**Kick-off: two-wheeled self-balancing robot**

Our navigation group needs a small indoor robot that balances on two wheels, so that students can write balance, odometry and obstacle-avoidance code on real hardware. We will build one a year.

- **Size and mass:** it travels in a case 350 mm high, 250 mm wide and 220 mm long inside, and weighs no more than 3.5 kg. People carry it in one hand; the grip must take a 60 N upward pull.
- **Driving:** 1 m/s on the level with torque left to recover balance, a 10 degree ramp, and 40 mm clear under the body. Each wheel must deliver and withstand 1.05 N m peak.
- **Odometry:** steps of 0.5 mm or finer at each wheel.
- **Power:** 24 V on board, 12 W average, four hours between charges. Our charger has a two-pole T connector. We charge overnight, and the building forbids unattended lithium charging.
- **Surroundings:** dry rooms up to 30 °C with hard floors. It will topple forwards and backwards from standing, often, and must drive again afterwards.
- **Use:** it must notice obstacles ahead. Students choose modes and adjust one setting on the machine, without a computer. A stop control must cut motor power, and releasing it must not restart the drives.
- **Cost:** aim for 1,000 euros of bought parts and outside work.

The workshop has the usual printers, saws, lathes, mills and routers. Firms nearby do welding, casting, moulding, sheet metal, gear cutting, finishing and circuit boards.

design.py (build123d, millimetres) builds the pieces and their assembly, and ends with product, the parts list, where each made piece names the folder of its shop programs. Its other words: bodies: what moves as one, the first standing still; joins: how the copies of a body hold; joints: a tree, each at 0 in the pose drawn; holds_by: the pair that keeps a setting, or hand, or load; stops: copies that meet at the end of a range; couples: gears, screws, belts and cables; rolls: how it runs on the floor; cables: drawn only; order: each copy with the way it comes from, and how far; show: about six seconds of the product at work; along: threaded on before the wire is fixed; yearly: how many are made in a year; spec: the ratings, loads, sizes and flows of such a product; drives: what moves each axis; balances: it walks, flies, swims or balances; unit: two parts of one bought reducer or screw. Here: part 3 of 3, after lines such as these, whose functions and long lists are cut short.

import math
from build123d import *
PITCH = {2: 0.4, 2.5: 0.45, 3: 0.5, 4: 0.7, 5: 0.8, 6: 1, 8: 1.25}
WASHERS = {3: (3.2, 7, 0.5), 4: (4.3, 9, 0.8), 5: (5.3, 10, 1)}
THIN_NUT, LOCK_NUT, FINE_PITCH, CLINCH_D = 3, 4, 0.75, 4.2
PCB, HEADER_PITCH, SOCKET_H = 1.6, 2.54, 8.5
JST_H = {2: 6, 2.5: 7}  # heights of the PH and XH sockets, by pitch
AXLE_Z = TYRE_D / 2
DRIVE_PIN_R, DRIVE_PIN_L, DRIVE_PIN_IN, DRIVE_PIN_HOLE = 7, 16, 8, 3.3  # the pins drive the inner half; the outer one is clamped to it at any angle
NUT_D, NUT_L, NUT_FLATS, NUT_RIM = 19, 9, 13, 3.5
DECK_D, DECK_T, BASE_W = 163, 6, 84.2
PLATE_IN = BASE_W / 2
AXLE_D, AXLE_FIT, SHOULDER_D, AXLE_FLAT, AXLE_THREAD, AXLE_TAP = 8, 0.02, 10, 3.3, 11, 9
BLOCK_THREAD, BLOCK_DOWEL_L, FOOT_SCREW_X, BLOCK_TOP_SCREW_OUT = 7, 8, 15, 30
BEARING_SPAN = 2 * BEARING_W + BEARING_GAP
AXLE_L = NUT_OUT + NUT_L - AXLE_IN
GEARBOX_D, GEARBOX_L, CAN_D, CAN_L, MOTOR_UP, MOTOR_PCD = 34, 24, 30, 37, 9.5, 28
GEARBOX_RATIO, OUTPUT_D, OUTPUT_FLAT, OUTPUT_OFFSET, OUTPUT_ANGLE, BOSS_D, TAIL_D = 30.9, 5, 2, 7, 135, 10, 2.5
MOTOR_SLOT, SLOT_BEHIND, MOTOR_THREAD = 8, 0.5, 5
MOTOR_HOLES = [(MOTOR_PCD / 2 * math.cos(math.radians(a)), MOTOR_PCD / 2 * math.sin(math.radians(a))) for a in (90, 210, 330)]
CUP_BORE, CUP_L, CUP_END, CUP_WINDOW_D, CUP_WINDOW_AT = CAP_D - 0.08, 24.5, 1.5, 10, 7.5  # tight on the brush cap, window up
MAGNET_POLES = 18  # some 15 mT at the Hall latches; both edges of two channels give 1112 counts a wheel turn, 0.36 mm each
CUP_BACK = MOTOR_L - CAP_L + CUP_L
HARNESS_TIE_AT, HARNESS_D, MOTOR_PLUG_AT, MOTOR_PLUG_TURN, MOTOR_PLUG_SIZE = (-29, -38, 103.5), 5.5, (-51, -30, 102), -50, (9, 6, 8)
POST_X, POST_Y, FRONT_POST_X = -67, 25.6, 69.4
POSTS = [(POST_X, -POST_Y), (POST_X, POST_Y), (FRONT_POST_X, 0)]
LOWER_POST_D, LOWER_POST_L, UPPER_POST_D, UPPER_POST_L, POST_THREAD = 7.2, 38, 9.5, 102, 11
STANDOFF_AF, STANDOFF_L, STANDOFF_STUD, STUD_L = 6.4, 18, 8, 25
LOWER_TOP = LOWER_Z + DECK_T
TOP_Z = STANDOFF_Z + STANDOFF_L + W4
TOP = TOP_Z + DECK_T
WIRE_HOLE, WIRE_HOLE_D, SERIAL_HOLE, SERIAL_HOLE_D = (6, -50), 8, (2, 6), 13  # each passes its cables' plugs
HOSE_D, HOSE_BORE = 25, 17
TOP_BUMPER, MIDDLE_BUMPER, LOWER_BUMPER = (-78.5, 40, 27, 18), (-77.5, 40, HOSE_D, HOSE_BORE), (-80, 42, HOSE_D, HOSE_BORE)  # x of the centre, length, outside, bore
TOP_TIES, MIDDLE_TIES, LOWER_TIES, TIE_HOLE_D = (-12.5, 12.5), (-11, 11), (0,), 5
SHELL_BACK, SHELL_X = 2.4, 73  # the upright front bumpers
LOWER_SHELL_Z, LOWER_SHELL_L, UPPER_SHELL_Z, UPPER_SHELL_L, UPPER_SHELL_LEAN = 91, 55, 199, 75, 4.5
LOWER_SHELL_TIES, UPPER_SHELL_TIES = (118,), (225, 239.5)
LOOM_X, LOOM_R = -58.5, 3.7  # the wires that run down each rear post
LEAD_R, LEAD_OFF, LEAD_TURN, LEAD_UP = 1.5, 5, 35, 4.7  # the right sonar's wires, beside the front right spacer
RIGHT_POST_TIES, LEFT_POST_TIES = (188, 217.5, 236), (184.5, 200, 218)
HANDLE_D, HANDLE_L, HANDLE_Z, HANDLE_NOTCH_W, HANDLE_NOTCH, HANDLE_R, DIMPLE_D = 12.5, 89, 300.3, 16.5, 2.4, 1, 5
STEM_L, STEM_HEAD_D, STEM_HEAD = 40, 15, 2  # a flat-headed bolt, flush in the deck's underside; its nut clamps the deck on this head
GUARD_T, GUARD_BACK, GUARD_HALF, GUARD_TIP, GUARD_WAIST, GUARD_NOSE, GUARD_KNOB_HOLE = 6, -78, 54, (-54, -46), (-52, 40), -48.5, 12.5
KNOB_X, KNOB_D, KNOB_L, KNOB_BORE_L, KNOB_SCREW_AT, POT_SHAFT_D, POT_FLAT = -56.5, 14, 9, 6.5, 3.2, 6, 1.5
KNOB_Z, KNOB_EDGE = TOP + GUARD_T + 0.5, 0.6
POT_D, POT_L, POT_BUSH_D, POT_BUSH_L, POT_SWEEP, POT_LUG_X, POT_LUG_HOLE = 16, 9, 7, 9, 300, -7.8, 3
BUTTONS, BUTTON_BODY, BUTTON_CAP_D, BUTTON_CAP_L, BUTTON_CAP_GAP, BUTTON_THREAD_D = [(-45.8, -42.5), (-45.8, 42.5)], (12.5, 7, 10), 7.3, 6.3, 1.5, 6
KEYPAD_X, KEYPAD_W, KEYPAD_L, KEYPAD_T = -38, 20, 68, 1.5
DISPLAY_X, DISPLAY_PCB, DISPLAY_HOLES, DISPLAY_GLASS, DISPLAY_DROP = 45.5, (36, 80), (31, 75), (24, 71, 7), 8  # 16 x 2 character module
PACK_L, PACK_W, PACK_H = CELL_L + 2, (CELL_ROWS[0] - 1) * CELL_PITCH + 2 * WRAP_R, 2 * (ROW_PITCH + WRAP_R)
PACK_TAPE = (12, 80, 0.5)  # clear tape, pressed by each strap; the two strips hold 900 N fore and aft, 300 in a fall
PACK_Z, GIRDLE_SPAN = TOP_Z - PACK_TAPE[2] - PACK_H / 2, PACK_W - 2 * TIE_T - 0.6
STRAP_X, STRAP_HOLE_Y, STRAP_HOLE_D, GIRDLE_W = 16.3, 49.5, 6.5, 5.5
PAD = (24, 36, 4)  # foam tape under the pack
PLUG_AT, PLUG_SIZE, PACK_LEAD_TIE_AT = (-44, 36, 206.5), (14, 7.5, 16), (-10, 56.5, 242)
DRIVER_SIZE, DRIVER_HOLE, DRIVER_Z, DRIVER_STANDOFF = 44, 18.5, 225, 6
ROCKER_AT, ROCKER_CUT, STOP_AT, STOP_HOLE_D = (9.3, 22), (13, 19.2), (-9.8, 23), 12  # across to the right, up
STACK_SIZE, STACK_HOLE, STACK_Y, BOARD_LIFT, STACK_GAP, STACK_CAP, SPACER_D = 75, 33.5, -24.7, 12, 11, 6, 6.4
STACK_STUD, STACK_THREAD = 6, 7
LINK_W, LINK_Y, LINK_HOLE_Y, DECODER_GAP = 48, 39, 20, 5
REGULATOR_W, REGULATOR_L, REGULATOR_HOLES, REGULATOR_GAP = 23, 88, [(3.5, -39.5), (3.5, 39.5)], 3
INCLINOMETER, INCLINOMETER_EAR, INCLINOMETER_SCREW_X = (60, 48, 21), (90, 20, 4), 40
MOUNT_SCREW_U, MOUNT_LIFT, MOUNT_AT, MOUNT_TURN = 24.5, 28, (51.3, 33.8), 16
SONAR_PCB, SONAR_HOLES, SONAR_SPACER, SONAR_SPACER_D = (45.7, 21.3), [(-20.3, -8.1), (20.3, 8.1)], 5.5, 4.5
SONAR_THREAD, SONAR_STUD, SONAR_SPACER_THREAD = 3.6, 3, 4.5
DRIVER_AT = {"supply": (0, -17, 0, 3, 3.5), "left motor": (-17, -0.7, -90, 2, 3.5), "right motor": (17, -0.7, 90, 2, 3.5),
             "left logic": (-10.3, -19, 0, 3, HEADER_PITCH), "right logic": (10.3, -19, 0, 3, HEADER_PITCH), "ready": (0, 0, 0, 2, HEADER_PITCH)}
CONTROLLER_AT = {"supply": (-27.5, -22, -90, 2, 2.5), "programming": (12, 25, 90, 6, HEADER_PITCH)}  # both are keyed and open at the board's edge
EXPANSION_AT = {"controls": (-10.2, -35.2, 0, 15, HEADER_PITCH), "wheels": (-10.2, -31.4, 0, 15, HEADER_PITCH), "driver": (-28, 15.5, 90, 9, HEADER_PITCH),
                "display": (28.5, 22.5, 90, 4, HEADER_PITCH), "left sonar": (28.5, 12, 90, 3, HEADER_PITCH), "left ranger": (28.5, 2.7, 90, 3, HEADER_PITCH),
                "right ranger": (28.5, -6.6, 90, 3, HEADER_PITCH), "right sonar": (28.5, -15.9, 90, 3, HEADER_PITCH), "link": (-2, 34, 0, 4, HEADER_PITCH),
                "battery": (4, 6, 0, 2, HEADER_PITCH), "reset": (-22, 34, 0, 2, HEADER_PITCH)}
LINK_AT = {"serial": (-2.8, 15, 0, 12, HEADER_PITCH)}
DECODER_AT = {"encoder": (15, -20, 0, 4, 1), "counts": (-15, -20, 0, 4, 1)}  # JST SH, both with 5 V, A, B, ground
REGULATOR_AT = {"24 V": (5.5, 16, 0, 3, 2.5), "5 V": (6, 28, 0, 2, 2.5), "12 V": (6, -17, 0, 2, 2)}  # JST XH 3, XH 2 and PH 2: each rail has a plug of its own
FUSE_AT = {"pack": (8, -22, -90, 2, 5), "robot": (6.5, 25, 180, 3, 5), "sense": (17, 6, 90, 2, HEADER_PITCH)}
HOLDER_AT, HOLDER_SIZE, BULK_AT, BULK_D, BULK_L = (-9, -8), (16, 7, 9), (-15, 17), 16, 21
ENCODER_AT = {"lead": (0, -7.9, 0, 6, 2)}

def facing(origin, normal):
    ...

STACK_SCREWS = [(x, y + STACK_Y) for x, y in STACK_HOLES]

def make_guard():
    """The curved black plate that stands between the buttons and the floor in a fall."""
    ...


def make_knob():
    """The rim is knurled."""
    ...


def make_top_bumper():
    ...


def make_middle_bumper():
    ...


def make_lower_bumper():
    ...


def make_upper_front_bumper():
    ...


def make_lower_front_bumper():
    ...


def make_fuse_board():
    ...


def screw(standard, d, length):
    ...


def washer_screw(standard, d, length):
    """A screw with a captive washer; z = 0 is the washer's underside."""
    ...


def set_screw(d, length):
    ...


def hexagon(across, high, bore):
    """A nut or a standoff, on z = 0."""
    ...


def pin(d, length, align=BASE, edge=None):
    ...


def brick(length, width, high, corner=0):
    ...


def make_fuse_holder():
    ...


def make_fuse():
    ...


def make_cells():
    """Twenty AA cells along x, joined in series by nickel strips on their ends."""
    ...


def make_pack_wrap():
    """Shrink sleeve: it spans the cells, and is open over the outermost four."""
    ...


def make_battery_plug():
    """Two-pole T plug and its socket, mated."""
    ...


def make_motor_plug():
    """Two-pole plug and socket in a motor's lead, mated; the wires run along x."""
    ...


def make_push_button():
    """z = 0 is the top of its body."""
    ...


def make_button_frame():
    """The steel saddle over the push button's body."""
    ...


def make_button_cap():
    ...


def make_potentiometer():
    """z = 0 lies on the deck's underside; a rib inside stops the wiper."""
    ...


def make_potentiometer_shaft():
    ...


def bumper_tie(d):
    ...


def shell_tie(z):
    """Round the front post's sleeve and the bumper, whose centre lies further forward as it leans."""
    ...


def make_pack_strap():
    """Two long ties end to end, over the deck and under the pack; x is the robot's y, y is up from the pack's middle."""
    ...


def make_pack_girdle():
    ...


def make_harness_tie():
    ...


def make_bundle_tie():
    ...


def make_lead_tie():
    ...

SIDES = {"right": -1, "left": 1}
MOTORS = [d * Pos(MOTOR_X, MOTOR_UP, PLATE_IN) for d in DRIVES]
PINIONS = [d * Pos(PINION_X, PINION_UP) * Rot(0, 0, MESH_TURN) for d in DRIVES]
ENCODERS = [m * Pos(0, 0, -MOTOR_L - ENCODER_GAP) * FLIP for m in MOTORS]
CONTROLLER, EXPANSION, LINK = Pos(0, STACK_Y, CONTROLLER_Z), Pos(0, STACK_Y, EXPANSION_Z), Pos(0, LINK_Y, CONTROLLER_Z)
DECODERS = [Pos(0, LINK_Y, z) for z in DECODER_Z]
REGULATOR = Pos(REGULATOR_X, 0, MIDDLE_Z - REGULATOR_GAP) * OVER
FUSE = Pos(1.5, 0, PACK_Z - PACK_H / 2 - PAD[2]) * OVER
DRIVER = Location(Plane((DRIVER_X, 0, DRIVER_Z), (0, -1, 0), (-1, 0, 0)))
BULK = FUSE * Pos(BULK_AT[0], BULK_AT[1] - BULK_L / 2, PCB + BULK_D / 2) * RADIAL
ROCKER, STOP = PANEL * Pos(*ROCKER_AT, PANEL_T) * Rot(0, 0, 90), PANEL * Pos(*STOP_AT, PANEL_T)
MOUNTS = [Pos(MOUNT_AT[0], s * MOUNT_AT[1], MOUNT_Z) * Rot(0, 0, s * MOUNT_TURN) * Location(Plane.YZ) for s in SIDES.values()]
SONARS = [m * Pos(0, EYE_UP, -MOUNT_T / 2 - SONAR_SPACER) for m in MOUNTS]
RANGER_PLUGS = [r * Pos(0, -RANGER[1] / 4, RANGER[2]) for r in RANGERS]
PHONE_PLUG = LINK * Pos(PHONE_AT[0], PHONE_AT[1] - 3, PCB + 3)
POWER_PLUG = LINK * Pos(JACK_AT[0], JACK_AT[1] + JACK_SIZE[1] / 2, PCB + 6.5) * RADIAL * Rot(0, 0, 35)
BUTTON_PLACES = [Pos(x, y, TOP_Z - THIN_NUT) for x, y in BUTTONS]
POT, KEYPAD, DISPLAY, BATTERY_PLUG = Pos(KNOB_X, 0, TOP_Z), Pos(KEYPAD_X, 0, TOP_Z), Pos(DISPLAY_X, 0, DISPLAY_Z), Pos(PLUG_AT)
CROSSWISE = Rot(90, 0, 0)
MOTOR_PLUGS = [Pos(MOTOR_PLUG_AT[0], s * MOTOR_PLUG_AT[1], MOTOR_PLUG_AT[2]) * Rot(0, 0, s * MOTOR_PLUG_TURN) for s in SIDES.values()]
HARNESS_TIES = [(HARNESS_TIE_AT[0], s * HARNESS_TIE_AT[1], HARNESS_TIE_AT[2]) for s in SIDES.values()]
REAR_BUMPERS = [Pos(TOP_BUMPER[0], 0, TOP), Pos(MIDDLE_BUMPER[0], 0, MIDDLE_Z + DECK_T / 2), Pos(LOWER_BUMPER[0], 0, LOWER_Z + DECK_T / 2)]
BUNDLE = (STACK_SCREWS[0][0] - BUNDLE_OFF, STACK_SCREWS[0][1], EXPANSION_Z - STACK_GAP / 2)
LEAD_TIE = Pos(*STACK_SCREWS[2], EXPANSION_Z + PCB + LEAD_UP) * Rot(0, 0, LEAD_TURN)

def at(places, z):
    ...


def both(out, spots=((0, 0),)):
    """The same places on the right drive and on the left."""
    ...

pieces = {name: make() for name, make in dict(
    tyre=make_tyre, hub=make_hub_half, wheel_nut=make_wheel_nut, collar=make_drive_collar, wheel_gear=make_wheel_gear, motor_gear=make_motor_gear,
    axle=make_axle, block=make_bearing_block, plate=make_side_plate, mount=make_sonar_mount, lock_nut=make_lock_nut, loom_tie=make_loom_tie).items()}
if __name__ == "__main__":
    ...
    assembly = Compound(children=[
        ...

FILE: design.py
        *[p * make_push_button() for p in BUTTON_PLACES],  # Push button
        *[p * make_button_frame() for p in BUTTON_PLACES],  # Button frame
        *[p * hexagon(10, THIN_NUT, BUTTON_THREAD_D) for p in BUTTON_PLACES],  # Button nut
        *[p * make_button_cap() for p in at(BUTTONS, TOP + BUTTON_CAP_GAP)],  # Button cap
        POT * make_potentiometer(),  # Potentiometer-1
        POT * make_potentiometer_shaft(),  # Potentiometer shaft-1
        POT * Pos(0, 0, DECK_T) * hexagon(10, 2, POT_BUSH_D),  # Potentiometer nut-1
        Pos(KNOB_X, 0, KNOB_Z) * make_knob(),  # Knob-1
        facing((KNOB_X + POT_FLAT + 5, 0, KNOB_Z + KNOB_SCREW_AT), (1, 0, 0)) * set_screw(3, 5),  # Knob screw-1
        Pos(0, 0, PACK_Z) * make_cells(),  # Battery cells-1
        Pos(0, 0, PACK_Z) * make_pack_wrap(),  # Battery wrap-1
        Pos(0, 0, PACK_Z) * make_pack_girdle(),  # Pack girdle-1
        *[Pos(s * STRAP_X, 0, TOP_Z - PACK_TAPE[2]) * brick(*PACK_TAPE) for s in (-1, 1)],  # Pack tape
        *[Pos(s * STRAP_X, 0, PACK_Z) * Location(Plane.YZ) * make_pack_strap() for s in (-1, 1)],  # Pack strap
        Pos(0, 0, PACK_Z - PACK_H / 2 - PAD[2]) * brick(*PAD),  # Board tape-1
        FUSE * make_fuse_board(),  # Fuse board-1
        FUSE * Pos(*HOLDER_AT, PCB) * make_fuse_holder(),  # Fuse holder-1
        FUSE * Pos(*HOLDER_AT, PCB + HOLDER_SIZE[2]) * make_fuse(),  # Fuse-1
        BULK * pin(BULK_D, BULK_L),  # Bulk capacitor-1
        BULK * Pos(0, 0, BULK_L) * pin(BULK_D - 6, 0.3, edge=0),  # Bulk capacitor end-1
        BATTERY_PLUG * make_battery_plug(),  # Battery plug-1
        Pos(0, 0, TOP) * make_guard(),  # Guard-1
        *[p * screw("ISO7045", 4, 20) for p in at(POSTS[:2], TOP + GUARD_T)],  # Guard screw
        Pos(FRONT_POST_X, 0, TOP) * washer_screw("ISO4017", 4, 16),  # Front bolt-1

        REAR_BUMPERS[0] * CROSSWISE * make_top_bumper(),  # Top bumper-1
        REAR_BUMPERS[1] * CROSSWISE * make_middle_bumper(),  # Middle bumper-1
        REAR_BUMPERS[2] * CROSSWISE * make_lower_bumper(),  # Lower bumper-1
        *[REAR_BUMPERS[0] * Pos(0, y) * CROSSWISE * bumper_tie(TOP_BUMPER[2]) for y in TOP_TIES],  # Top bumper tie
        *[p * Pos(0, y) * CROSSWISE * bumper_tie(HOSE_D) for p, ties in zip(REAR_BUMPERS[1:], (MIDDLE_TIES, LOWER_TIES)) for y in ties],  # Bumper tie
        Pos(SHELL_X, 0, UPPER_SHELL_Z) * Rot(0, UPPER_SHELL_LEAN, 0) * make_upper_front_bumper(),  # Upper front bumper-1
        Pos(SHELL_X, 0, LOWER_SHELL_Z) * make_lower_front_bumper(),  # Lower front bumper-1
        Pos(FRONT_POST_X, 0, UPPER_SHELL_TIES[1]) * shell_tie(UPPER_SHELL_TIES[1]),  # High front tie-1
        Pos(FRONT_POST_X, 0, UPPER_SHELL_TIES[0]) * shell_tie(UPPER_SHELL_TIES[0]),  # Middle front tie-1
        Pos(FRONT_POST_X, 0, LOWER_SHELL_TIES[0]) * shell_tie(LOWER_SHELL_TIES[0]),  # Low front tie-1
        *[Pos(x, y, z) * pieces["loom_tie"] for (x, y), ties in zip(POSTS, (RIGHT_POST_TIES, LEFT_POST_TIES)) for z in ties],  # Loom tie
        Pos(*STACK_SCREWS[0], BUNDLE[2]) * Rot(0, 0, 180) * make_bundle_tie(),  # Bundle tie-1
        LEAD_TIE * make_lead_tie(),  # Lead tie-1
        *[p * make_motor_plug() for p in MOTOR_PLUGS],  # Motor plug
        *[Pos(p) * Location(Plane.YZ) * make_harness_tie() for p in (*HARNESS_TIES, PACK_LEAD_TIE_AT)],  # Harness tie
    ])


# ================================================================ wiring
def end(place, point, way):
    """Where a wire starts on a piece, and the way that it leaves."""
    return (place * Pos(point)).position, (place * Pos(way)).position - place.position


def pins(board, socket, high=SOCKET_H):
    x, y, angle, count, pitch = socket
    return [end(board * Pos(x, y) * Rot(0, 0, angle), ((k - (count - 1) / 2) * pitch, 0, PCB + high), (0, 0, 1)) for k in range(count)]


def mouths(board, terminal, reach=4, high=3):
    x, y, angle, count, pitch = terminal
    return [end(board * Pos(x, y) * Rot(0, 0, angle), ((k - (count - 1) / 2) * pitch, -reach, PCB + high), (0, -1, 0)) for k in range(count)]


def middle(ends):
    return sum((p for p, _ in ends), Vector()) / len(ends), ends[0][1]


COLOURS = {"red": "#c22a2a", "black": "#161616", "green": "#2f8a5c", "yellow": "#d2b62e", "blue": "#2f6ea5", "purple": "#5b4a86", "orange": "#d9722c",
           "brown": "#6b3e2a", "white": "#e6e2d4", "grey": "#a9a596"}


def wire(d, colour, start, way, finish):
    points = [start[0], *map(Vector, way), finish[0]]
    heads = [start[1], *[(b - a).normalized() + (c - b).normalized() for a, b, c in zip(points, points[1:], points[2:])], -finish[1]]
    tidy = lambda v: [round(c, 2) for c in v]
    return {"d": d, "finish": f"{COLOURS[colour]} plastic", "through": [["body", tidy(p), tidy(h.normalized())] for p, h in zip(points, heads)]}


def loom(d, colours, starts, way, finishes):
    """Wires that run side by side."""
    colours = colours.split()
    r = 0.55 * d / math.sin(math.pi / len(colours))
    lanes = [Vector(math.cos(a), math.sin(a), 0.7 * math.cos(a + 1)) * r for a in [2 * math.pi * k / len(colours) for k in range(len(colours))]]
    return [wire(d, c, a, [Vector(p) + lane for p in way], b) for c, a, b, lane in zip(colours, starts, finishes, lanes)]


POWER, MOTOR_LEAD, SIGNAL = 2.1, 1.4, 1.1  # 18, 22 and 26 AWG
ENCODER_LEAD = 0.8  # 28 AWG, the thickest that the decoders' JST SH plugs take
UP, DOWN = (0, 0, 1), (0, 0, -1)
port = {name: pins(EXPANSION, socket) for name, socket in EXPANSION_AT.items()}
rail = {name: pins(REGULATOR, socket, JST_H[socket[-1]]) for name, socket in REGULATOR_AT.items()}
driver_in, fuse_out = mouths(DRIVER, DRIVER_AT["supply"]), mouths(FUSE, FUSE_AT["robot"], 5)
lead = [pins(p, ENCODER_AT["lead"], JST_H[ENCODER_AT["lead"][-1]]) for p in ENCODERS]

out_of_cup = [[(m * Pos(0, v, CUP_WINDOW_AT - CUP_BACK + z)).position for v, z in ((-1, -1.5), (CAN_D / 2, 0), (LOWER_TOP - AXLE_Z - MOTOR_UP - 1, 0))] for m in MOTORS]
right_plug, left_plug = ([[end(p, (s * MOTOR_PLUG_SIZE[0] / 2, 0, z), (s, 0, 0)) for z in (-1.5, 1.5)] for s in (-1, 1)] for p in MOTOR_PLUGS)
button_lugs = [[end(p, (x, 0, -BUTTON_BODY[2] - 4), DOWN) for x in (-4.7, 0)] for p in BUTTON_PLACES]
decoded = [{name: mouths(p, socket, 2.6, 1.5) for name, socket in DECODER_AT.items()} for p in DECODERS]
from_encoder = [[board["encoder"][k] for k in (3, 1, 2, 0)] for board in decoded]  # ground, A, B, 5 V, as they leave the encoder board
to_right_post = [(-24, -59.5, 189), (-38, -59, 183), BUNDLE, (-45, -51, 150), (-53, -37, 154), (-55, -28, 172), (LOOM_X, -POST_Y, RIGHT_POST_TIES[0]), (LOOM_X, -POST_Y, RIGHT_POST_TIES[1])]
to_top_tie = [*to_right_post, (LOOM_X, -POST_Y, RIGHT_POST_TIES[2])]
beside = lambda way, dx, dy: [(x + dx, y + dy, z) for x, y, z in way]

# Rails
#   24 V: NiMH pack with its own 7 A resettable fuse > battery plug > fuse board, 5 A > main switch; from there to the regulator board,
#       back to the fuse board's divider, and through the stop button to the driver.
#   24 V motor rail, 3.5 A at most: stop button > driver board (L298N, 2 A a channel) > motor plug > each motor, by two leads to its encoder board.
#       A shunt and a comparator chop each motor's current at 1.75 A, also when it is reversed at speed; a suppressor holds the rail under 42 V when the stop is open.
#       A mean current over the rated 0.5 A trips the drives, after 1.8 s of stall. At 0.5 A a motor the bridge loses 3 W and its sink, without the cage, rises 58 C; at the usual 0.15 A, 25 C.
#   5 V, 2 A regulator, 0.45 A drawn: regulator board > controller board > stack headers > expansion board, which feeds the driver's logic, both decoders
#       and encoders, both sonars, both rangers, display, knob and link board.
#   12 V, 2 A regulator, 0.06 A drawn: regulator board > power plug > link board > serial cable > inclinometer.
# Signals
#   Each encoder > four wires > its decoder board > four-core cable > expansion board; channels A and B both reach the processor, which counts every edge of each.
#   Inclinometer > RS-232 > link board > expansion board. Six wires from the expansion board steer the bridge, and READY comes back with a ground.
#   Keys, buttons and knob come down the rear posts; the fuse board reports the pack's voltage while the main switch is on.
#   There are no brakes. The stop button opens the motor rail; that or a trip drops READY and clears a latch on the expansion board, which holds the bridge off
#       and tells the processor. Only the right red button sets it again; the left one resets the processor.
CABLES = [
    *loom(POWER, "red black", [end(Pos(0, 0, PACK_Z), (x, GIRDLE_SPAN / 2, 4.3), (0, 1, 0)) for x in (23.5, 21)],
          [(12, 57, 245), PACK_LEAD_TIE_AT, (-24, 55, 244), (-39, 44, 236)], [end(BATTERY_PLUG, (x, 0, PLUG_SIZE[2] / 2 + 3), UP) for x in (-3.5, 3.5)]),
    *loom(POWER, "red black", [end(BATTERY_PLUG, (x, 0, -PLUG_SIZE[2] / 2 - 3), DOWN) for x in (-3.5, 3.5)],
          [(-52, 36, 186), (-58.5, 27, 199), (-58.5, 26.5, 218), (-50, 27, 233), (-37, 30, 224), (-24, 28.5, 209), (-8, 22, 211)], mouths(FUSE, FUSE_AT["pack"], 5)),
    wire(POWER, "red", fuse_out[1], [(-2, -39, 215), (-19, -35, 217), (-30, -31, 204), (-42, -28, 194), (-48, -23, 177)], end(ROCKER, (3.5, -2.4, -15), (0, -1, 0))),
    wire(POWER, "black", fuse_out[2], [(-5, -37, 213), (-19, -33, 212), (-30, -26, 197), (-37, -10, 192)], driver_in[1]),
    wire(POWER, "red", end(ROCKER, (-3.5, 2.4, -15), (0, 1, 0)), [], end(STOP, (1.4, -2.5, -15), (1, 0, 0))),
    wire(POWER, "red", end(STOP, (0, 2.75, -15), (0, 1, 0)), [(-44, 7, 186)], driver_in[0]),
    wire(MOTOR_LEAD, "red", end(ROCKER, (-3.5, -2.4, -15), (0, -1, 0)), [(-48, -17, 154), (-48, -8, 143), (-48, -5, 128), (-46, -10, 115)], rail["24 V"][0]),
    wire(MOTOR_LEAD, "red", end(ROCKER, (-3.5, -2.4, -13), (0, -1, 0)), [(-50, -20, 164), (-45, -25, 178), (-39, -30, 193), (-28, -34, 204), (-17, -39, 217), (4, -42, 215)], fuse_out[0]),
    wire(MOTOR_LEAD, "black", driver_in[1], [(-42, 0, 185), (-42, 0, 160), (-47.5, -2, 142), (-47.5, -3, 128), (-44, -9, 114)], rail["24 V"][2]),
    *loom(MOTOR_LEAD, "red black", rail["5 V"], [(-44, -21, 113), (-48, -9, 116), (-51, -6, 130), (-51, -8, 143), (-50, -22, 149), (-49, -39, 152)], mouths(CONTROLLER, CONTROLLER_AT["supply"], 6)),
    wire(2.2, "black", middle(rail["12 V"]), [(-45, 11, 114), (-48, 4, 124), (-48, 7, 141), (-44, 24, 148), (-24, 43, 147), (-7, 52, 146), (-1, 63, 146)], end(POWER_PLUG, (18, 0, 6), (1, 0, 0))),
    # Motors and encoders
    *loom(MOTOR_LEAD, "red orange", mouths(DRIVER, DRIVER_AT["right motor"]),
          [(-46, -28, 222), (-56, -27, 208), (-57, -25, 188), (-54, -22, 168), (-54, -14, 149), (-52, -3, 139), (-51, 0, 118), (-57, 12, 103)], right_plug[0]),
    *loom(MOTOR_LEAD, "red orange", right_plug[1], [(-39, 37.5, 102.5), HARNESS_TIES[0], (8, 37, 103), (24, 34, 104), *out_of_cup[0][::-1]], lead[0][::5]),
    *loom(MOTOR_LEAD, "red black", mouths(DRIVER, DRIVER_AT["left motor"]),
          [(-45, 27, 221), (-55, 25, 211), (-57, 24.5, 200), (-57, 25, 184.5), (-54, 22, 165), (-53, 13, 149), (-52, 4, 139), (-52, 1, 118), (-57, -12, 103)], left_plug[0]),
    *loom(MOTOR_LEAD, "red black", left_plug[1], [*beside([(-39, -37.5, 102.5), HARNESS_TIES[1]], 0, -1), (-20, -37, 104), (-22, -31, 103), *out_of_cup[1][::-1]], lead[1][::5]),
    *loom(ENCODER_LEAD, "green white blue purple", lead[0][1:5], [*out_of_cup[0], (33, 29, 106), (40, 14, 118), (33, 1, 125), (19, 3, 131)], from_encoder[0]),
    *loom(ENCODER_LEAD, "green white blue purple", lead[1][1:5], [*out_of_cup[1], (-35, -30, 103), (-38, -35, 104), *beside(HARNESS_TIES[1:], 0, 1.2), (-6, -39, 107), (10, -24, 121), (15, 0, 124)], from_encoder[1]),
    wire(1.6, "yellow", middle(port["wheels"][11:]), [(6, -61, 185), (8, -66, 177), (8, -66, 159), (7.5, -55, 148), (7, -50, 138), (2, -40, 129), (-13, -4, 131)], middle(decoded[0]["counts"])),
    wire(1.6, "brown", middle(port["wheels"][7:11]), [(-3, -61, 185), (3, -66, 177), (5, -66, 159), (5, -55, 148), (4.5, -50, 138), (-1, -40, 127), (-15, -4, 125)], middle(decoded[1]["counts"])),
    # Driver's logic
    *loom(SIGNAL, "green yellow orange", pins(DRIVER, DRIVER_AT["left logic"]), [(-51, 8, 201), (-49, 4, 192), (-35, -1, 188)], port["driver"][:5:-1]),
    *loom(SIGNAL, "white black brown", pins(DRIVER, DRIVER_AT["right logic"]), [(-51, -8, 201), (-49, -6, 192), (-35, -11, 188)], port["driver"][4:1:-1]),
    wire(SIGNAL, "red", driver_in[2], [(-34, -5, 191)], port["driver"][5]),
    *loom(SIGNAL, "brown black", pins(DRIVER, DRIVER_AT["ready"]), [(-51, -7, 224), (-55, -21, 226.5), (-56.5, -24, 217.5), (-54, -23, 200), (-44, -21, 190), (-34, -19, 188)], port["driver"][:2]),
    # Controls
    *loom(SIGNAL, "green yellow blue purple orange", port["controls"][2:7], [*beside(to_top_tie, 0, -0.8), (-50, -26, 247)],
          [end(KEYPAD, (-7.5, -24 + k * HEADER_PITCH, -KEYPAD_T - 5), DOWN) for k in range(-2, 3)]),
    *loom(SIGNAL, "white green", port["controls"][7:9], [*beside(to_right_post, 0.6, 1.4), (-55, -35, 232)], button_lugs[0]),
    *loom(SIGNAL, "red brown black", port["controls"][9:12], [*beside(to_top_tie, -0.6, 1.3), (-57.5, -21, 250)], [end(POT, (x, -POT_D / 2 - 3, 1.5 - POT_L), (0, -1, 0)) for x in (-4, 0, 4)]),
    *loom(SIGNAL, "black yellow", port["reset"], [(-28, 13, 189), (-46, 21, 188), (-57, 24, 199), (-57.5, 24.5, 218), (-54, 34, 233)], button_lugs[1]),
    *loom(SIGNAL, "blue blue blue blue", port["display"], [(31, 0, 195), (33, 3, 215), (40, 9, 231), (53, 18, 235)], [end(DISPLAY, (12, 22 + (k - 1.5) * HEADER_PITCH, -SOCKET_H), DOWN) for k in range(4)]),
    *loom(SIGNAL, "yellow black", port["battery"], [(11, -13, 193)], pins(FUSE, FUSE_AT["sense"])),
    # Sensors
    *loom(SIGNAL, "blue white brown", port["right sonar"], [(30, -45, 183), (36.5, -54.5, 180.5), (LEAD_TIE * Pos(LEAD_OFF, 0)).position, (39.3, -53.5, 168.5), (40, -46, 168.5), (40, -38, 177)], [end(SONARS[0], (k * HEADER_PITCH, -SONAR_PCB[1] / 2 - 4.5, -PCB - 1.3), (0, -1, 0)) for k in (-1, 0, 1)]),
    *loom(SIGNAL, "blue white brown", port["left sonar"], [(31, -6, 187), (35, 10, 184), (39, 25, 182)], [end(SONARS[1], (k * HEADER_PITCH, -SONAR_PCB[1] / 2 - 4.5, -PCB - 1.3), (0, -1, 0)) for k in (-1, 0, 1)]),
    *loom(SIGNAL, "yellow red black", port["right ranger"], [(34, -27, 186), (52, -21, 186), (60, -26, 178)], [end(RANGER_PLUGS[0], (2 * k, 0, 7), UP) for k in (1, -1, 0)]),
    *loom(SIGNAL, "yellow red black", port["left ranger"], [(32, -15, 189), (42, 8, 188), (53, 21, 186), (60, 26, 178)], [end(RANGER_PLUGS[1], (2 * k, 0, 7), UP) for k in (1, -1, 0)]),
    *loom(SIGNAL, "orange white yellow brown", port["link"], [(0, 16, 187), (4, 36, 185), (7, 51, 176)], pins(LINK, LINK_AT["serial"])[8:]),
    wire(2.8, "grey", end(PHONE_PLUG, (0, 14, 3.4), (0, 1, 0)), [(19, 84, 160), (10, 78, 148), (5, 50, 148), (2, 18, 149), (2, 6.5, 138)], end(Pos(0, 0, LOWER_TOP), (*SERIAL_HOLE, INCLINOMETER[2] + 5), UP)),
]


# ================================================================ product
def copies(name, first, last=None):
    """copies("Tyre", 2) is both tyres; copies("Key", 2, 3) the second and third key."""
    return [f"{name}-{k}" for k in (range(1, first + 1) if last is None else range(first, last + 1))]


def share(name, each, side):
    """The copies that belong to side 1 (right) or 2 (left)."""
    return copies(name, each * (side - 1) + 1, each * side)


def put(names, way, travel):
    return {"put": [names] if isinstance(names, str) else names, "from": [round(c, 3) for c in way], "travel": travel}


def tied(names):
    return {"put": names, "in_place": "tied"}


def group(name, first, *steps):
    return {"group": name, "steps": [{"put": [first] if isinstance(first, str) else first}, *steps]}


def thread(d, pitch, male, start, finish):
    return {"male": male, "d": d, "pitch": pitch, "from": list(start), "to": list(finish)}


def made(name, material, finish, **more):
    return {name: {"folder": name.lower().replace(" ", "_"), "material": material, "finish": finish, **more}}


def bought(name, what, finish=None, material=None, grams=None, **more):
    return {name: {key: value for key, value in dict(bought=what, finish=finish, material=material, grams=grams, **more).items() if value is not None}}


def washer_screws(sizes):
    """Screws with captive washers: name, and head, diameter and length."""
    return [bought(name, f"{head} screw M{d}x{length} with captive washer, ISO 10644", finish, "steel", threads=[thread(d, PITCH[d], True, (0, 0, 0), (0, 0, WASHERS[d][2] - length))])
            for name, (head, d, length, finish) in sizes.items()]


def stud_threads(length, d, stud, depth):
    return [thread(d, PITCH[d], True, (0, 0, 0), (0, 0, -stud)), thread(d, PITCH[d], False, (0, 0, length), (0, 0, length - depth))]


def drive_steps(k, side):
    out, back, one = (0, SIDES[side], 0), (0, -SIDES[side], 0), lambda name: f"{name}-{k}"
    radial = (PINIONS[k - 1] * Pos(0, 1)).position - PINIONS[k - 1].position
    bearing = lambda n: [f"Bearing outer ring-{n}", f"Bearing inner ring-{n}"]
    return [
        group(f"{side} motor", [one("Gearbox"), one("Gearbox shaft"), one("Gearbox pinion")], put([one("Motor stator"), one("Motor armature")], back, 15),
              put(one("Encoder board"), back, 12), put(one("Encoder magnet"), back, 6), put(one("Encoder cup"), back, 20)),
        group(f"{side} collar", one("Drive collar"), put(share("Drive pin", 2, k), out, 10)),
        group(f"{side} axle", one("Axle"), put(bearing(2 * k), back, 30), put(one("Bearing sleeve"), back, 25), put(bearing(2 * k - 1), back, 8),
              put(one("Axle screw"), back, 12)),
        group(f"{side} drive", one("Bearing block"), put(share("Block dowel", 2, k), out, 8), put(f"@{side} axle", out, 34), put(one("Side plate"), out, 64), put(share("Block screw", 2, k), out, 10),
              put(one("Cup pad"), back, 6), put(f"@{side} motor", back, 22), put(share("Motor screw", 3, k), out, 10),
              put(one("Motor gear"), out, 16), put(one("Motor gear screw"), radial, 8), put(one("Wheel gear"), out, 60), put(one("Wheel gear screw"), UP, 8),
              put(f"@{side} collar", out, 46), put(one("Collar screw"), UP, 12)),
        put(f"@{side} drive", out, 85), put([f"Belly screw-{n}" for n in (k, k + 2)], DOWN, 10)]


def wheel_steps(k, side):
    out = (0, SIDES[side], 0)
    return [put(f"Hub half-{2 * k - 1}", out, 30), put(f"Tyre-{k}", out, 42), put(f"Hub half-{2 * k}", out, 25), put(f"Wheel nut-{k}", out, 15)]


def sonar_steps(k, side):
    back = MOUNTS[k - 1].position - (MOUNTS[k - 1] * Pos(0, 0, 1)).position
    return [group(f"{side} sonar", f"Sonar mount-{k}", put(share("Mount screw", 2, k), UP, 13), put(share("Sonar standoff", 2, k), DOWN, 8), put(share("Sonar spacer", 2, k), back, 4),
                  put([f"Sonar-{k}", *share("Sonar transducer", 2, k), *share("Sonar mesh", 2, k)], back, 16), put(share("Sonar screw", 2, k), back, 12)),
            put(share("Deck washer", 2, 4 + k), UP, 4), put(f"@{side} sonar", UP, 45), put(share("Standoff screw", 2, 2 + k), DOWN, 14)]


FORWARD, BACK, LEFT, RIGHT = (1, 0, 0), (-1, 0, 0), (0, 1, 0), (0, -1, 0)
ALUMINIUM, SHEET, STEEL, RUBBER = "aluminium 6061-T6", "aluminium 5052-H32", "steel C45", "rubber EPDM"
MOTOR, GEARBOX = "brushed DC motor 24 V, 1.7 A at stall, 30 mm", "reducer: 34 mm gearbox, ratio 30.9"
PACK, SONAR, NYLON, DARK_STEEL = "NiMH battery pack 24 V 2400 mAh, 20 AA cells, with 7 A resettable fuse", "ultrasonic ranger module 5 V 35 mA", "#e9e7dc plastic", "blackened steel"
KEYS_UNIT, POT_UNIT, BULK_UNIT = "keypad strip, four keys", "potentiometer 10k, 16 mm, 6 mm D shaft", "electrolytic capacitor 1000 uF 50 V"
BUTTON_UNIT, ZINC_STEEL = "miniature push button 28 V 1 A", "zinc steel"
SOLDERED = {
    "Controller board-1": [*copies("Stack socket", 2), "Small red lamp-1", "Small yellow lamp-1", "Small green lamp-1", *copies("Tantalum capacitor", 2)],
    "Expansion board-1": [*copies("Stack header", 2), "Lamp riser-1"], "Lamp riser-1": ["Yellow lamp-1", "Blue lamp-1"],
    "Link board-1": [*copies("Small red lamp", 2, 5), "Serial socket-1", "Power jack-1"], "Regulator board-1": ["Logic regulator-1", "Sensor regulator-1"],
    "Driver board-1": ["Motor bridge-1", *copies("Green lamp", 2), *copies("Red lamp", 2)], "Fuse board-1": ["Fuse holder-1", "Bulk capacitor-1"],
    "Encoder board-1": ["Motor stator-1"], "Encoder board-2": ["Motor stator-2"]}
PIECES = [
    made("Side plate", ALUMINIUM, "aluminium"), made("Bearing block", ALUMINIUM, "aluminium"), made("Bearing sleeve", STEEL, "steel"),
    made("Axle", STEEL, "steel", threads=[thread(AXLE_D, PITCH[AXLE_D], True, (0, 0, AXLE_L), (0, 0, AXLE_L - AXLE_THREAD))]),
    made("Wheel nut", STEEL, "#6b6258 steel", threads=[thread(AXLE_D, PITCH[AXLE_D], False, (0, 0, 0), (0, 0, NUT_L))]),
    made("Wheel gear", STEEL, DARK_STEEL), made("Motor gear", STEEL, DARK_STEEL), made("Drive collar", ALUMINIUM, "aluminium"),
    made("Hub half", ALUMINIUM, "aluminium"), made("Encoder cup", "acetal (POM)", "black plastic"), made("Cross rod", ALUMINIUM, "aluminium"),
    made("Lower deck", "PC", "clear"), made("Middle deck", "PC", "clear"), made("Top deck", "PC", "clear"), made("Belly plate", "PC", "#a39478 plastic"),
    made("Lower post", ALUMINIUM, "aluminium"), made("Upper post", ALUMINIUM, "aluminium"), made("Handle", ALUMINIUM, "#8f8f8c aluminium", threads=[thread(6, PITCH[6], False, (0, HANDLE_NOTCH - HANDLE_D / 2, 0), (0, HANDLE_D / 2, 0))]),
    made("Guard", "acetal (POM)", "black plastic"), made("Knob", ALUMINIUM, "aluminium"), made("Key block", "maple", "maple"),
    made("Switch panel", SHEET, "aluminium"), made("Sonar mount", ALUMINIUM, "aluminium"), made("Driver bracket", SHEET, "black anodised aluminium"), made("Heat sink", SHEET, "black anodised aluminium"),
    made("Gear wall", "ABS", "black plastic"), made("Sink cage", "ABS", "black plastic"),
    *[made(name, RUBBER, "black rubber") for name in ("Top bumper", "Middle bumper", "Lower bumper", "Upper front bumper", "Lower front bumper", "Upper sleeve", "Lower sleeve", "Rod sleeve")],
    *[made(f"{name} board", "FR4", colour) for name, colour in dict(Controller="#1d4a30 plastic", Expansion="#1d4a30 plastic", Link="#1d4a30 plastic", Encoder="#1d4a30 plastic",
                                                                   Fuse="#1d4a30 plastic", Driver="#a81c24 plastic", Decoder="#b39a5c plastic", Regulator="#b39a5c plastic").items()],
    bought("Tyre", "model aircraft tyre 5.00 inch, foam cored", "black rubber", "rubber NR", 125),
    bought("Bearing outer ring", "BEARING 688"), bought("Bearing inner ring", "BEARING 688"),
    bought("Gearbox", GEARBOX, "#8a8560 paint", "zinc", 62, threads=[thread(3, PITCH[3], False, (*p, 0), (*p, -MOTOR_THREAD - 1.5)) for p in MOTOR_HOLES]),
    bought("Gearbox shaft", GEARBOX, "steel", "steel", 10), bought("Gearbox pinion", GEARBOX, "brass", "brass", 1),
    bought("Motor stator", MOTOR, "#3a3a3c paint", "steel", 78), bought("Motor armature", MOTOR, "copper", "steel", 42),
    bought("Encoder magnet", f"encoder magnet disc 11 x 2.5, bonded neodymium, {MAGNET_POLES} poles", "dark grey plastic", "PA6", 1.3),
    bought("Battery cells", PACK, "chrome", "steel", 545), bought("Battery wrap", PACK, "#e6cc22 plastic", "PVC", 12),
    bought("Battery plug", "T plug and socket, 2 poles, 25 A", "#a3202a plastic", "PA6", 5),
    bought("Motor plug", "in-line plug and socket, 2 poles, 3 A", "#d8cfa0 plastic", "PA6", 0.6),
    bought("Fuse holder", "mini blade fuse holder 20 A", "black plastic", "PA6", 2), bought("Fuse", "mini blade fuse 5 A 32 V", "#3a3026 plastic", "PA6", 0.6),
    bought("Bulk capacitor", BULK_UNIT, "#d0222a plastic", "aluminium", 7), bought("Bulk capacitor end", BULK_UNIT, "black plastic", "PVC", 0.1),
    bought("Logic regulator", "switching regulator module 7-32 V to 5 V 2 A", "black plastic", "PA6", 7),
    bought("Sensor regulator", "switching regulator module 15-32 V to 12 V 2 A", "black plastic", "PA6", 7),
    bought("Motor bridge", "L298N dual full bridge 46 V 2 A", "black plastic", "copper", 5),
    bought("Inclinometer", "gyro-stabilised inclinometer 12 V 50 mA, RS-232", "black plastic", "ABS", 60),
    bought("Sonar", SONAR, "#17395c plastic", "FR4", 5), bought("Sonar transducer", SONAR, "aluminium", "aluminium", 2), bought("Sonar mesh", SONAR, "black plastic", "PA6", 0.1),
    bought("Infrared ranger", "infrared distance sensor 5 V 30 mA", "black plastic", "ABS", 3.2), bought("Ranger plug", "infrared distance sensor 5 V 30 mA", NYLON, "PA6", 0.3),
    bought("Display", "character display 16 x 2 with I2C backpack, 5 V 20 mA", "#4a4d44 plastic", "FR4", 36),
    bought("Keypad", KEYS_UNIT, "#b9b6ac plastic", "ABS", 6), bought("Key", KEYS_UNIT, "#8c1820 plastic", "ABS", 0.3),
    bought("Button frame", BUTTON_UNIT, "zinc steel", "steel", 0.7),
    bought("Push button", BUTTON_UNIT, "#c02530 plastic", "PA6", 3.3, threads=[thread(BUTTON_THREAD_D, FINE_PITCH, True, (0, 0, 0), (0, 0, THIN_NUT + DECK_T - 0.5))]),
    bought("Button cap", "push button cap 7.3 mm", "#d8281e plastic", "ABS", 0.3), bought("Button nut", "ISO4035 M6x0.75"),
    bought("Potentiometer", POT_UNIT, "zinc steel", "steel", 6, threads=[thread(POT_BUSH_D, FINE_PITCH, True, (0, 0, 0), (0, 0, POT_BUSH_L))]),
    bought("Potentiometer shaft", POT_UNIT, "aluminium", "aluminium", 2),
    bought("Potentiometer nut", "panel nut M7 x 0.75", "zinc steel", "steel", 0.7, threads=[thread(POT_BUSH_D, FINE_PITCH, False, (0, 0, 0), (0, 0, 2))]),
    bought("Main switch", "SWITCH rocker", "black plastic"),
    bought("Stop button", "latching metal push button 12 mm, 36 V 5 A", "chrome", "brass", 7, threads=[thread(STOP_HOLE_D, FINE_PITCH, True, (0, 0, 0), (0, 0, -10))]),
    bought("Stop button nut", "panel nut M12 x 0.75", "chrome", "brass", 1, threads=[thread(STOP_HOLE_D, FINE_PITCH, False, (0, 0, 0), (0, 0, 2))]),
    bought("Serial socket", "RJ11 socket 6P4C", "#a8a8a4 plastic", "PBT-GF30", 2.5), bought("Serial plug", "RJ11 plug 6P4C", "#d6d2c0 plastic", "PC", 0.8),
    bought("Power jack", "board DC jack 5.5 x 2.1, 24 V 2.5 A", "black plastic", "PBT-GF30", 1.5), bought("Power plug", "angled DC plug 5.5 x 2.1", "black plastic", "PVC", 3),
    bought("Stack socket", "socket strip 1 x 16, 2.54 mm", "black plastic", "PBT-GF30", 1.2), bought("Stack header", "pin header 1 x 16, 2.54 mm", "black plastic", "PBT-GF30", 0.9),
    bought("Lamp riser", "LED carrier on a 3-pin header", "#6f6438 plastic", "FR4", 0.8),  # a snip of stock perforated board on a stock header
    bought("Tantalum capacitor", "tantalum bead capacitor 10 uF 16 V", "#e0921c plastic", "PA6", 0.3),
    *[bought(name, f"{colour} LED {d} mm, 20 mA", f"{shade} plastic", "acrylic", 0.06 * d) for name, colour, d, shade in (
        ("Small red lamp", "red", 3, "#d01820"), ("Small yellow lamp", "yellow", 3, "#d2bc20"), ("Small green lamp", "green", 3, "#7cc0a0"),
        ("Red lamp", "red", 5, "#b81018"), ("Green lamp", "green", 5, "#1f8a45"), ("Yellow lamp", "yellow", 5, "#b8c030"), ("Blue lamp", "blue", 5, "#5aa4b8"))],
    bought("Post standoff", "hexagon standoff M4 x 18, male-female", "#8f9294 aluminium", "aluminium", 1.6,
           threads=stud_threads(STANDOFF_L, 4, STANDOFF_STUD, POST_THREAD)),
    bought("Stack spacer", f"insulating standoff M3 x {STACK_GAP}, male-female, nylon with brass threads", NYLON, "PA6", 0.9, threads=stud_threads(STACK_GAP, 3, STACK_STUD, STACK_THREAD)),
    bought("Sonar spacer", f"nylon standoff M2 x {SONAR_SPACER}, male-female", NYLON, "PA6", threads=stud_threads(SONAR_SPACER, 2, SONAR_STUD, SONAR_SPACER_THREAD)),
    bought("Handle stem", f"connector bolt M6x{STEM_L}, flat head {STEM_HEAD_D} x {STEM_HEAD}, hexagon socket", DARK_STEEL, "steel", threads=[thread(6, PITCH[6], True, (0, 0, 0), (0, 0, -STEM_L))]),
    bought("Link screw", "nylon pan-head screw M3 x 40", NYLON, "PA6", threads=[thread(3, PITCH[3], True, (0, 0, 0), (0, 0, -40))]),
    bought("Sonar standoff", "hexagon standoff M3 x 28, tapped through", "aluminium", "aluminium", 1.5, threads=[thread(3, PITCH[3], False, (0, 0, 0), (0, 0, MOUNT_LIFT))]),
    bought("Stack standoff", "insulating standoff M3 x 12, nylon with brass threads", NYLON, "PA6", 0.8, threads=[thread(3, PITCH[3], False, (0, 0, 0), (0, 0, BOARD_LIFT))]),
    *[bought(f"{name} spacer", f"nylon spacer {size} x {length}", NYLON, "PA6") for name, size, length in (
        ("Board", "M3", BOARD_LIFT), ("Top", "M3", STACK_CAP), ("Decoder", "M3", DECODER_GAP), ("Regulator", "M3", REGULATOR_GAP),
        ("Display", "M2.5", DISPLAY_DROP))],
    *[bought(name, "nylon cable tie 3.6 mm", NYLON, "PA6") for name in ("Top bumper tie", "Bumper tie", "Rod tie", "Loom tie", "High front tie", "Middle front tie", "Low front tie", "Pack strap")],
    *[bought(name, "nylon cable tie 2.5 mm", NYLON, "PA6") for name in ("Bundle tie", "Lead tie", "Harness tie")], bought("Panel tie", "nylon cable tie 3.6 mm, black", "black plastic", "PA6"),
    bought("Pack girdle", "nylon cable tie 5.5 mm, yellow", "#e6cc22 plastic", "PA6"),
    bought("Board tape", "double-sided foam tape 4 mm", "dark grey foam", "foam"), bought("Ranger tape", "double-sided foam tape 1 mm", "dark grey foam", "foam"),
    bought("Pack tape", "clear double-sided acrylic foam tape 0.5 mm", "clear", "foam"), bought("Cup pad", "self-adhesive foam pad 20 x 4", "dark grey foam", "foam"),
    # Set screws, wheel nuts and the axle, block, motor and rod screws take medium thread locker. That would craze polycarbonate, so the screws, studs and nuts at the decks
    # take the cyanoacrylate kind for plastics, and a low torque that keeps decks and guard under 13 MPa: M3 0.2 N m, M4 0.35, the stem's nut 0.6.
    *washer_screws({"Axle screw": ("button head", 5, 8, DARK_STEEL), "Motor screw": ("socket cap", 3, 8, DARK_STEEL), "Deck screw": ("button head", 3, 12, DARK_STEEL),
                    "Belly screw": ("button head", 3, 8, DARK_STEEL), "Standoff screw": ("button head", 3, 12, DARK_STEEL),
                    "Edge screw": ("socket cap", 3, 12, DARK_STEEL), "Foot screw": ("pan head", 4, 16, ZINC_STEEL), "Front bolt": ("hexagon head", 4, 16, ZINC_STEEL)}),
    *[bought(name, size, DARK_STEEL) for name, size in {
        "Block screw": "ISO7380 M3x8", "Wheel gear screw": "ISO4026 M3x4", "Motor gear screw": "ISO4026 M4x5",
        "Collar screw": "ISO4026 M4x8", "Rod screw": "ISO4762 M3x10",
        "Stack screw": "ISO4762 M3x12", "Mount screw": "ISO7380 M3x12",
        "Driver screw": "ISO7380 M3x6", "Display screw": "ISO7380 M2.5x20", "Knob screw": "ISO4026 M3x5"}.items()],
    *[bought(name, size) for name, size in {
        "Block dowel": f"ISO2338 3x{BLOCK_DOWEL_L}", "Drive pin": f"ISO2338 3x{DRIVE_PIN_L}", "Deck washer": "ISO7089 M3",
        "Post washer": "ISO7089 M4", "Post stud": f"ROD M4x{STUD_L}", "Inclinometer screw": "ISO7045 M3x10",
        "Link nut": "ISO4032 M3", "Regulator screw": "ISO7045 M3x16", "Regulator nut": "ISO10511 M3", "Sonar screw": "ISO7045 M2x5", "Driver standoff": f"STANDOFF M3x{DRIVER_STANDOFF}",
        "Handle nut": "ISO4032 M6", "Key screw": "ISO7380 M3x25", "Key nut": "ISO10511 M3", "Sink screw": "ISO7045 M3x6", "Sink nut": "ISO4032 M3",
        "Display nut": "ISO4032 M2.5", "Guard screw": "ISO7045 M4x20"}.items()],
]
NUMBERED = list(enumerate(SIDES, 1))
# Each motor: 0.028 N m/A x 1.7 A at stall x 30.9 x 0.72 efficiency = 1.05 N m at the wheel; 215 rpm on the 21 V that the bridge leaves.
RATED, PEAK, SPEED = 0.3, 1.05, 1290

product = {
    "name": "Two-wheeled balancing robot",
    "yearly": 1,
    "pieces": {name: entry for piece in PIECES for name, entry in piece.items()},
    "bodies": {
        "body": [],
        **{f"{side} wheel": [*[f"{name}-{k}" for name in ("Axle", "Bearing sleeve", "Axle screw", "Wheel gear", "Wheel gear screw", "Drive collar", "Collar screw", "Tyre", "Wheel nut")],
                             *share("Bearing inner ring", 2, k), *share("Drive pin", 2, k), *share("Hub half", 2, k)] for k, side in NUMBERED},
        **{f"{side} motor gear": [f"Gearbox shaft-{k}", f"Motor gear-{k}", f"Motor gear screw-{k}"] for k, side in NUMBERED},
        **{f"{side} armature": [f"Motor armature-{k}", f"Gearbox pinion-{k}", f"Encoder magnet-{k}"] for k, side in NUMBERED},
        "knob": ["Knob-1", "Knob screw-1", "Potentiometer shaft-1"]},
    "joins": [
        *[[part, board, "solder"] for board, parts in SOLDERED.items() for part in parts],
        *[[dowel, f"Drive collar-{k}", "press"] for k in (1, 2) for dowel in share("Drive pin", 2, k)],
        *[[standoff, "Driver bracket-1", "press"] for standoff in copies("Driver standoff", 4)],
        *[[dowel, f"Bearing block-{k}", "press"] for k in (1, 2) for dowel in share("Block dowel", 2, k)],
        *[[tape, host, "glue"] for tape in copies("Pack tape", 2) for host in ("Top deck-1", "Battery wrap-1")],
        *[[f"{name}-{k}", f"{host}-{k}", how] for k in (1, 2) for name, host, how in (
            ("Motor stator", "Gearbox", "press"),  # a pilot centres the motor, and screws inside the bought gearbox hold it
            ("Gearbox pinion", "Motor armature", "press"), ("Encoder magnet", "Motor armature", "press"),
            ("Encoder cup", "Motor stator", "press"), ("Cup pad", "Side plate", "glue"), ("Button cap", "Push button", "press"), ("Infrared ranger", "Ranger tape", "glue"))],
        *[[tape, "Middle deck-1", "glue"] for tape in copies("Ranger tape", 2)], ["Board tape-1", "Battery wrap-1", "glue"], ["Fuse board-1", "Board tape-1", "glue"],
        ["Rod sleeve-1", "Cross rod-1", "press"],
        *[[key, "Keypad-1", "press"] for key in copies("Key", 4)],
        ["Fuse-1", "Fuse holder-1", "press"], ["Power plug-1", "Power jack-1", "press"],  # spring contacts hold both, and they pull out by hand
        ["Main switch-1", "Switch panel-1", "snap"], ["Serial plug-1", "Serial socket-1", "snap"],
        *[[tie, host, "tie"] for tie, hosts in {
            **{tie: ["Top bumper-1"] for tie in copies("Top bumper tie", 2)}, **{tie: ["Middle bumper-1"] for tie in copies("Bumper tie", 2)},
            "Bumper tie-3": ["Lower bumper-1"], "Rod tie-1": ["Rod sleeve-1"], "Lead tie-1": ["Top spacer-3"],
            "High front tie-1": ["Upper front bumper-1", "Upper sleeve-1"], "Middle front tie-1": ["Upper front bumper-1", "Upper sleeve-1"],
            "Low front tie-1": ["Lower front bumper-1", "Lower sleeve-1"], "Bundle tie-1": ["Stack spacer-1"], "Pack girdle-1": ["Battery wrap-1"],
            **{strap: ["Battery wrap-1", "Top deck-1"] for strap in copies("Pack strap", 2)},
            **{tie: [f"Upper post-{k}"] for k in (1, 2) for tie in share("Loom tie", 3, k)},
            **{tie: [f"Upper post-{k}", "Switch panel-1"] for k in (1, 2) for tie in share("Panel tie", 2, k)}}.items() for host in hosts]],
    "joints": [
        *[{"name": f"{side} {name}", "type": "hinge", "on": "body", "moves": f"{side} {name}", "at": list(place.position), "axis": [0, 1, 0]}
          for k, side in NUMBERED for name, place in (("wheel", both(PLATE_IN - BEARING_SPAN / 2)[k - 1]), ("motor gear", PINIONS[k - 1] * Pos(0, 0, PLATE_IN)), ("armature", MOTORS[k - 1] * Pos(0, 0, -GEARBOX_L)))],
        {"name": "knob", "type": "hinge", "on": "body", "moves": "knob", "at": [KNOB_X, 0, TOP], "axis": [0, 0, 1], "range": [-POT_SWEEP / 2, POT_SWEEP / 2],
         "holds_by": ["Potentiometer shaft-1", "Potentiometer-1"]}],
    "stops": [{"joint": "knob", "at": s * POT_SWEEP / 2, "between": ["Potentiometer shaft-1", "Potentiometer-1"]} for s in (-1, 1)],
    "couples": [couple for k, side in NUMBERED for couple in (
        {"follows": f"{side} motor gear", "drive": f"{side} wheel", "ratio": -1, "between": [f"Motor gear-{k}", f"Wheel gear-{k}"]},
        {"follows": f"{side} armature", "drive": f"{side} motor gear", "ratio": GEARBOX_RATIO, "between": [f"Gearbox pinion-{k}", f"Gearbox shaft-{k}"], "unit": True})],
    "drives": [{"joint": f"{side} wheel", "by": [f"Motor stator-{k}", f"Motor armature-{k}"], "rated": RATED, "peak": PEAK, "speed": SPEED} for k, side in NUMBERED],
    "balances": True,
    "rolls": {"along": [1, 0, 0], "wheels": [[f"{side} wheel", f"Tyre-{k}"] for k, side in NUMBERED]},
    "cables": CABLES,
    # Each motor's lead is plugged in before its cup goes on, and drawn up through the lower deck as that is lowered; the other wires are laid as each deck goes on.
    "order": [
        {"put": ["Belly plate-1"]}, *drive_steps(1, "right"), *drive_steps(2, "left"),
        group("lower deck", "Lower deck-1", put("Inclinometer-1", UP, 10), put(copies("Inclinometer screw", 2), UP, 10),
              put(copies("Foot screw", 3), DOWN, 18), put(copies("Post washer", 3), UP, 10), put(copies("Lower post", 3), UP, 10)),
        put("@lower deck", UP, 20), put("Gear wall-1", RIGHT, 60), put("Gear wall-2", LEFT, 60), put(share("Edge screw", 2, 1), RIGHT, 14), put(share("Edge screw", 2, 2), LEFT, 14), put(copies("Deck screw", 2), UP, 14),
        group("front rod", "Cross rod-1", put("Rod sleeve-1", LEFT, 86), tied(["Rod tie-1"])), put("@front rod", FORWARD, 25), put("Rod screw-1", RIGHT, 12), put("Rod screw-2", LEFT, 12),
        put("Lower sleeve-1", UP, 40), put(copies("Post stud", 3), UP, 12), put(copies("Post washer", 4, 6), UP, 20),
        group("controller", "Controller board-1", put(SOLDERED["Controller board-1"], UP, 10)),
        group("expansion", "Expansion board-1", put(copies("Stack header", 2), DOWN, 6), put("Lamp riser-1", UP, 6), put(SOLDERED["Lamp riser-1"], UP, 6)),
        group("link", "Link board-1", put(SOLDERED["Link board-1"], UP, 10), put(copies("Link screw", 4), UP, 42)),
        group("regulators", "Regulator board-1", put(SOLDERED["Regulator board-1"], DOWN, 10)),
        # The link board lies on its back while spacers, washers, deck and decoders go down over its four screws
        group("middle deck", "@link", put(copies("Board spacer", 4), DOWN, 40), put(copies("Deck washer", 5, 8), DOWN, 28), put("Middle deck-1", DOWN, 28),
              put(copies("Decoder spacer", 4), DOWN, 22), put("Decoder board-1", DOWN, 18), put(copies("Decoder spacer", 5, 8), DOWN, 15), put("Decoder board-2", DOWN, 12), put(copies("Link nut", 4), DOWN, 8),
              put(copies("Regulator screw", 2), UP, 18), put(copies("Regulator spacer", 2), DOWN, 12), put("@regulators", DOWN, 10), put(copies("Regulator nut", 2), DOWN, 8),
              put(copies("Standoff screw", 4), DOWN, 14), put(copies("Deck washer", 4), UP, 7), put(copies("Stack standoff", 4), UP, 6),
              put(copies("Ranger tape", 2), UP, 4), *[put([f"Infrared ranger-{k}", f"Ranger plug-{k}"], UP, 30) for k in (1, 2)],
              put("@controller", UP, 20), put(copies("Stack spacer", 4), UP, 12), put("@expansion", UP, 15), put(copies("Top spacer", 4), UP, 10), put(copies("Stack screw", 4), UP, 14),
              put("Serial plug-1", LEFT, 14), put("Power plug-1", LEFT, 12), *sonar_steps(1, "right"), *sonar_steps(2, "left")),
        put("@middle deck", UP, 35), put(copies("Post washer", 7, 9), UP, 12), put(copies("Upper post", 3), UP, 12), put(copies("Post standoff", 3), UP, 10), put("Upper sleeve-1", UP, 122),
        group("panel", "Switch panel-1", put("Main switch-1", BACK, 20), put("Stop button-1", BACK, 20), put("Stop button nut-1", FORWARD, 16)),
        put("@panel", UP, 125), tied(copies("Panel tie", 4)),
        group("driver", "Driver board-1", put(SOLDERED["Driver board-1"], BACK, 12), put("Heat sink-1", UP, 15), put("Sink screw-1", UP, 8), put("Sink nut-1", DOWN, 4)),
        group("bracket", "Driver bracket-1", put(copies("Driver standoff", 4), FORWARD, 8), put("@driver", BACK, 12), put(copies("Driver screw", 4), BACK, 10), put("Sink cage-1", BACK, 30)),
        group("fuse board", "Fuse board-1", put("Fuse holder-1", DOWN, 6), put(["Bulk capacitor-1", "Bulk capacitor end-1"], DOWN, 6), put("Fuse-1", DOWN, 10)),
        group("pack", ["Battery cells-1", "Battery wrap-1"], tied(["Pack girdle-1"])),

        group("top deck", "Top deck-1", put("Handle stem-1", DOWN, 42), put("Handle nut-1", UP, 38), put("Handle nut-2", UP, 15), put("Handle-1", UP, 12),
              put(copies("Button nut", 2), DOWN, 4), *[put([f"Push button-{k}", f"Button frame-{k}"], DOWN, 16) for k in (1, 2)], put(copies("Button cap", 2), UP, 6),
              put(["Potentiometer-1", "Potentiometer shaft-1"], DOWN, 22), put("Potentiometer nut-1", UP, 15),
              put(copies("Display screw", 4), UP, 22), put(copies("Display spacer", 4), DOWN, 16), put("Display-1", DOWN, 16), put(copies("Display nut", 4), DOWN, 6),
              put(["Keypad-1", *copies("Key", 4)], DOWN, 20), put(copies("Key screw", 2), UP, 26), put("Key block-1", DOWN, 20), put("@bracket", DOWN, 10), put(copies("Key nut", 2), DOWN, 6),
              put(copies("Pack tape", 2), DOWN, 4), put("@pack", DOWN, 62), tied(copies("Pack strap", 2)), put("Board tape-1", DOWN, 6), put("@fuse board", DOWN, 20)),
        put(copies("Post washer", 10, 12), UP, 4), put("@top deck", UP, 70), put("Guard-1", UP, 15), put(copies("Guard screw", 2), UP, 22),
        put("Front bolt-1", UP, 18), put("Knob-1", UP, 10), put("Knob screw-1", FORWARD, 8),
        put("Battery plug-1", LEFT, 30), put("Motor plug-1", LEFT, 30), put("Motor plug-2", RIGHT, 30), tied([*copies("Loom tie", 6), "Bundle tie-1", "Lead tie-1", *copies("Harness tie", 3)]),
        put(["Top bumper-1", "Middle bumper-1", "Lower bumper-1"], BACK, 20), tied([*copies("Top bumper tie", 2), *copies("Bumper tie", 3)]),
        put(["Upper front bumper-1", "Lower front bumper-1"], FORWARD, 15), tied(["High front tie-1", "Middle front tie-1", "Low front tie-1"]),
        *wheel_steps(1, "right"), *wheel_steps(2, "left")],
    "show": [{"move": {"roll": 400}, "seconds": 2}, {"move": {"knob": 120}, "seconds": 0.5}, {"move": {"right wheel": 270, "left wheel": -270}, "seconds": 1.5},
             {"move": {"right wheel": 0, "left wheel": 0, "knob": 0}, "seconds": 1}, {"move": {"roll": 0}, "seconds": 1.5}],
    "spec": {"size": [187, 212, 307], "grams": 2900, "volts": 24, "watts": 12, "run_hours": 4,
             "loads": [{"on": "Handle-1", "newtons": 60, "way": [0, 0, 1]}, *[{"joint": f"{side} wheel", "newton_metres": PEAK} for side in SIDES]]},
}
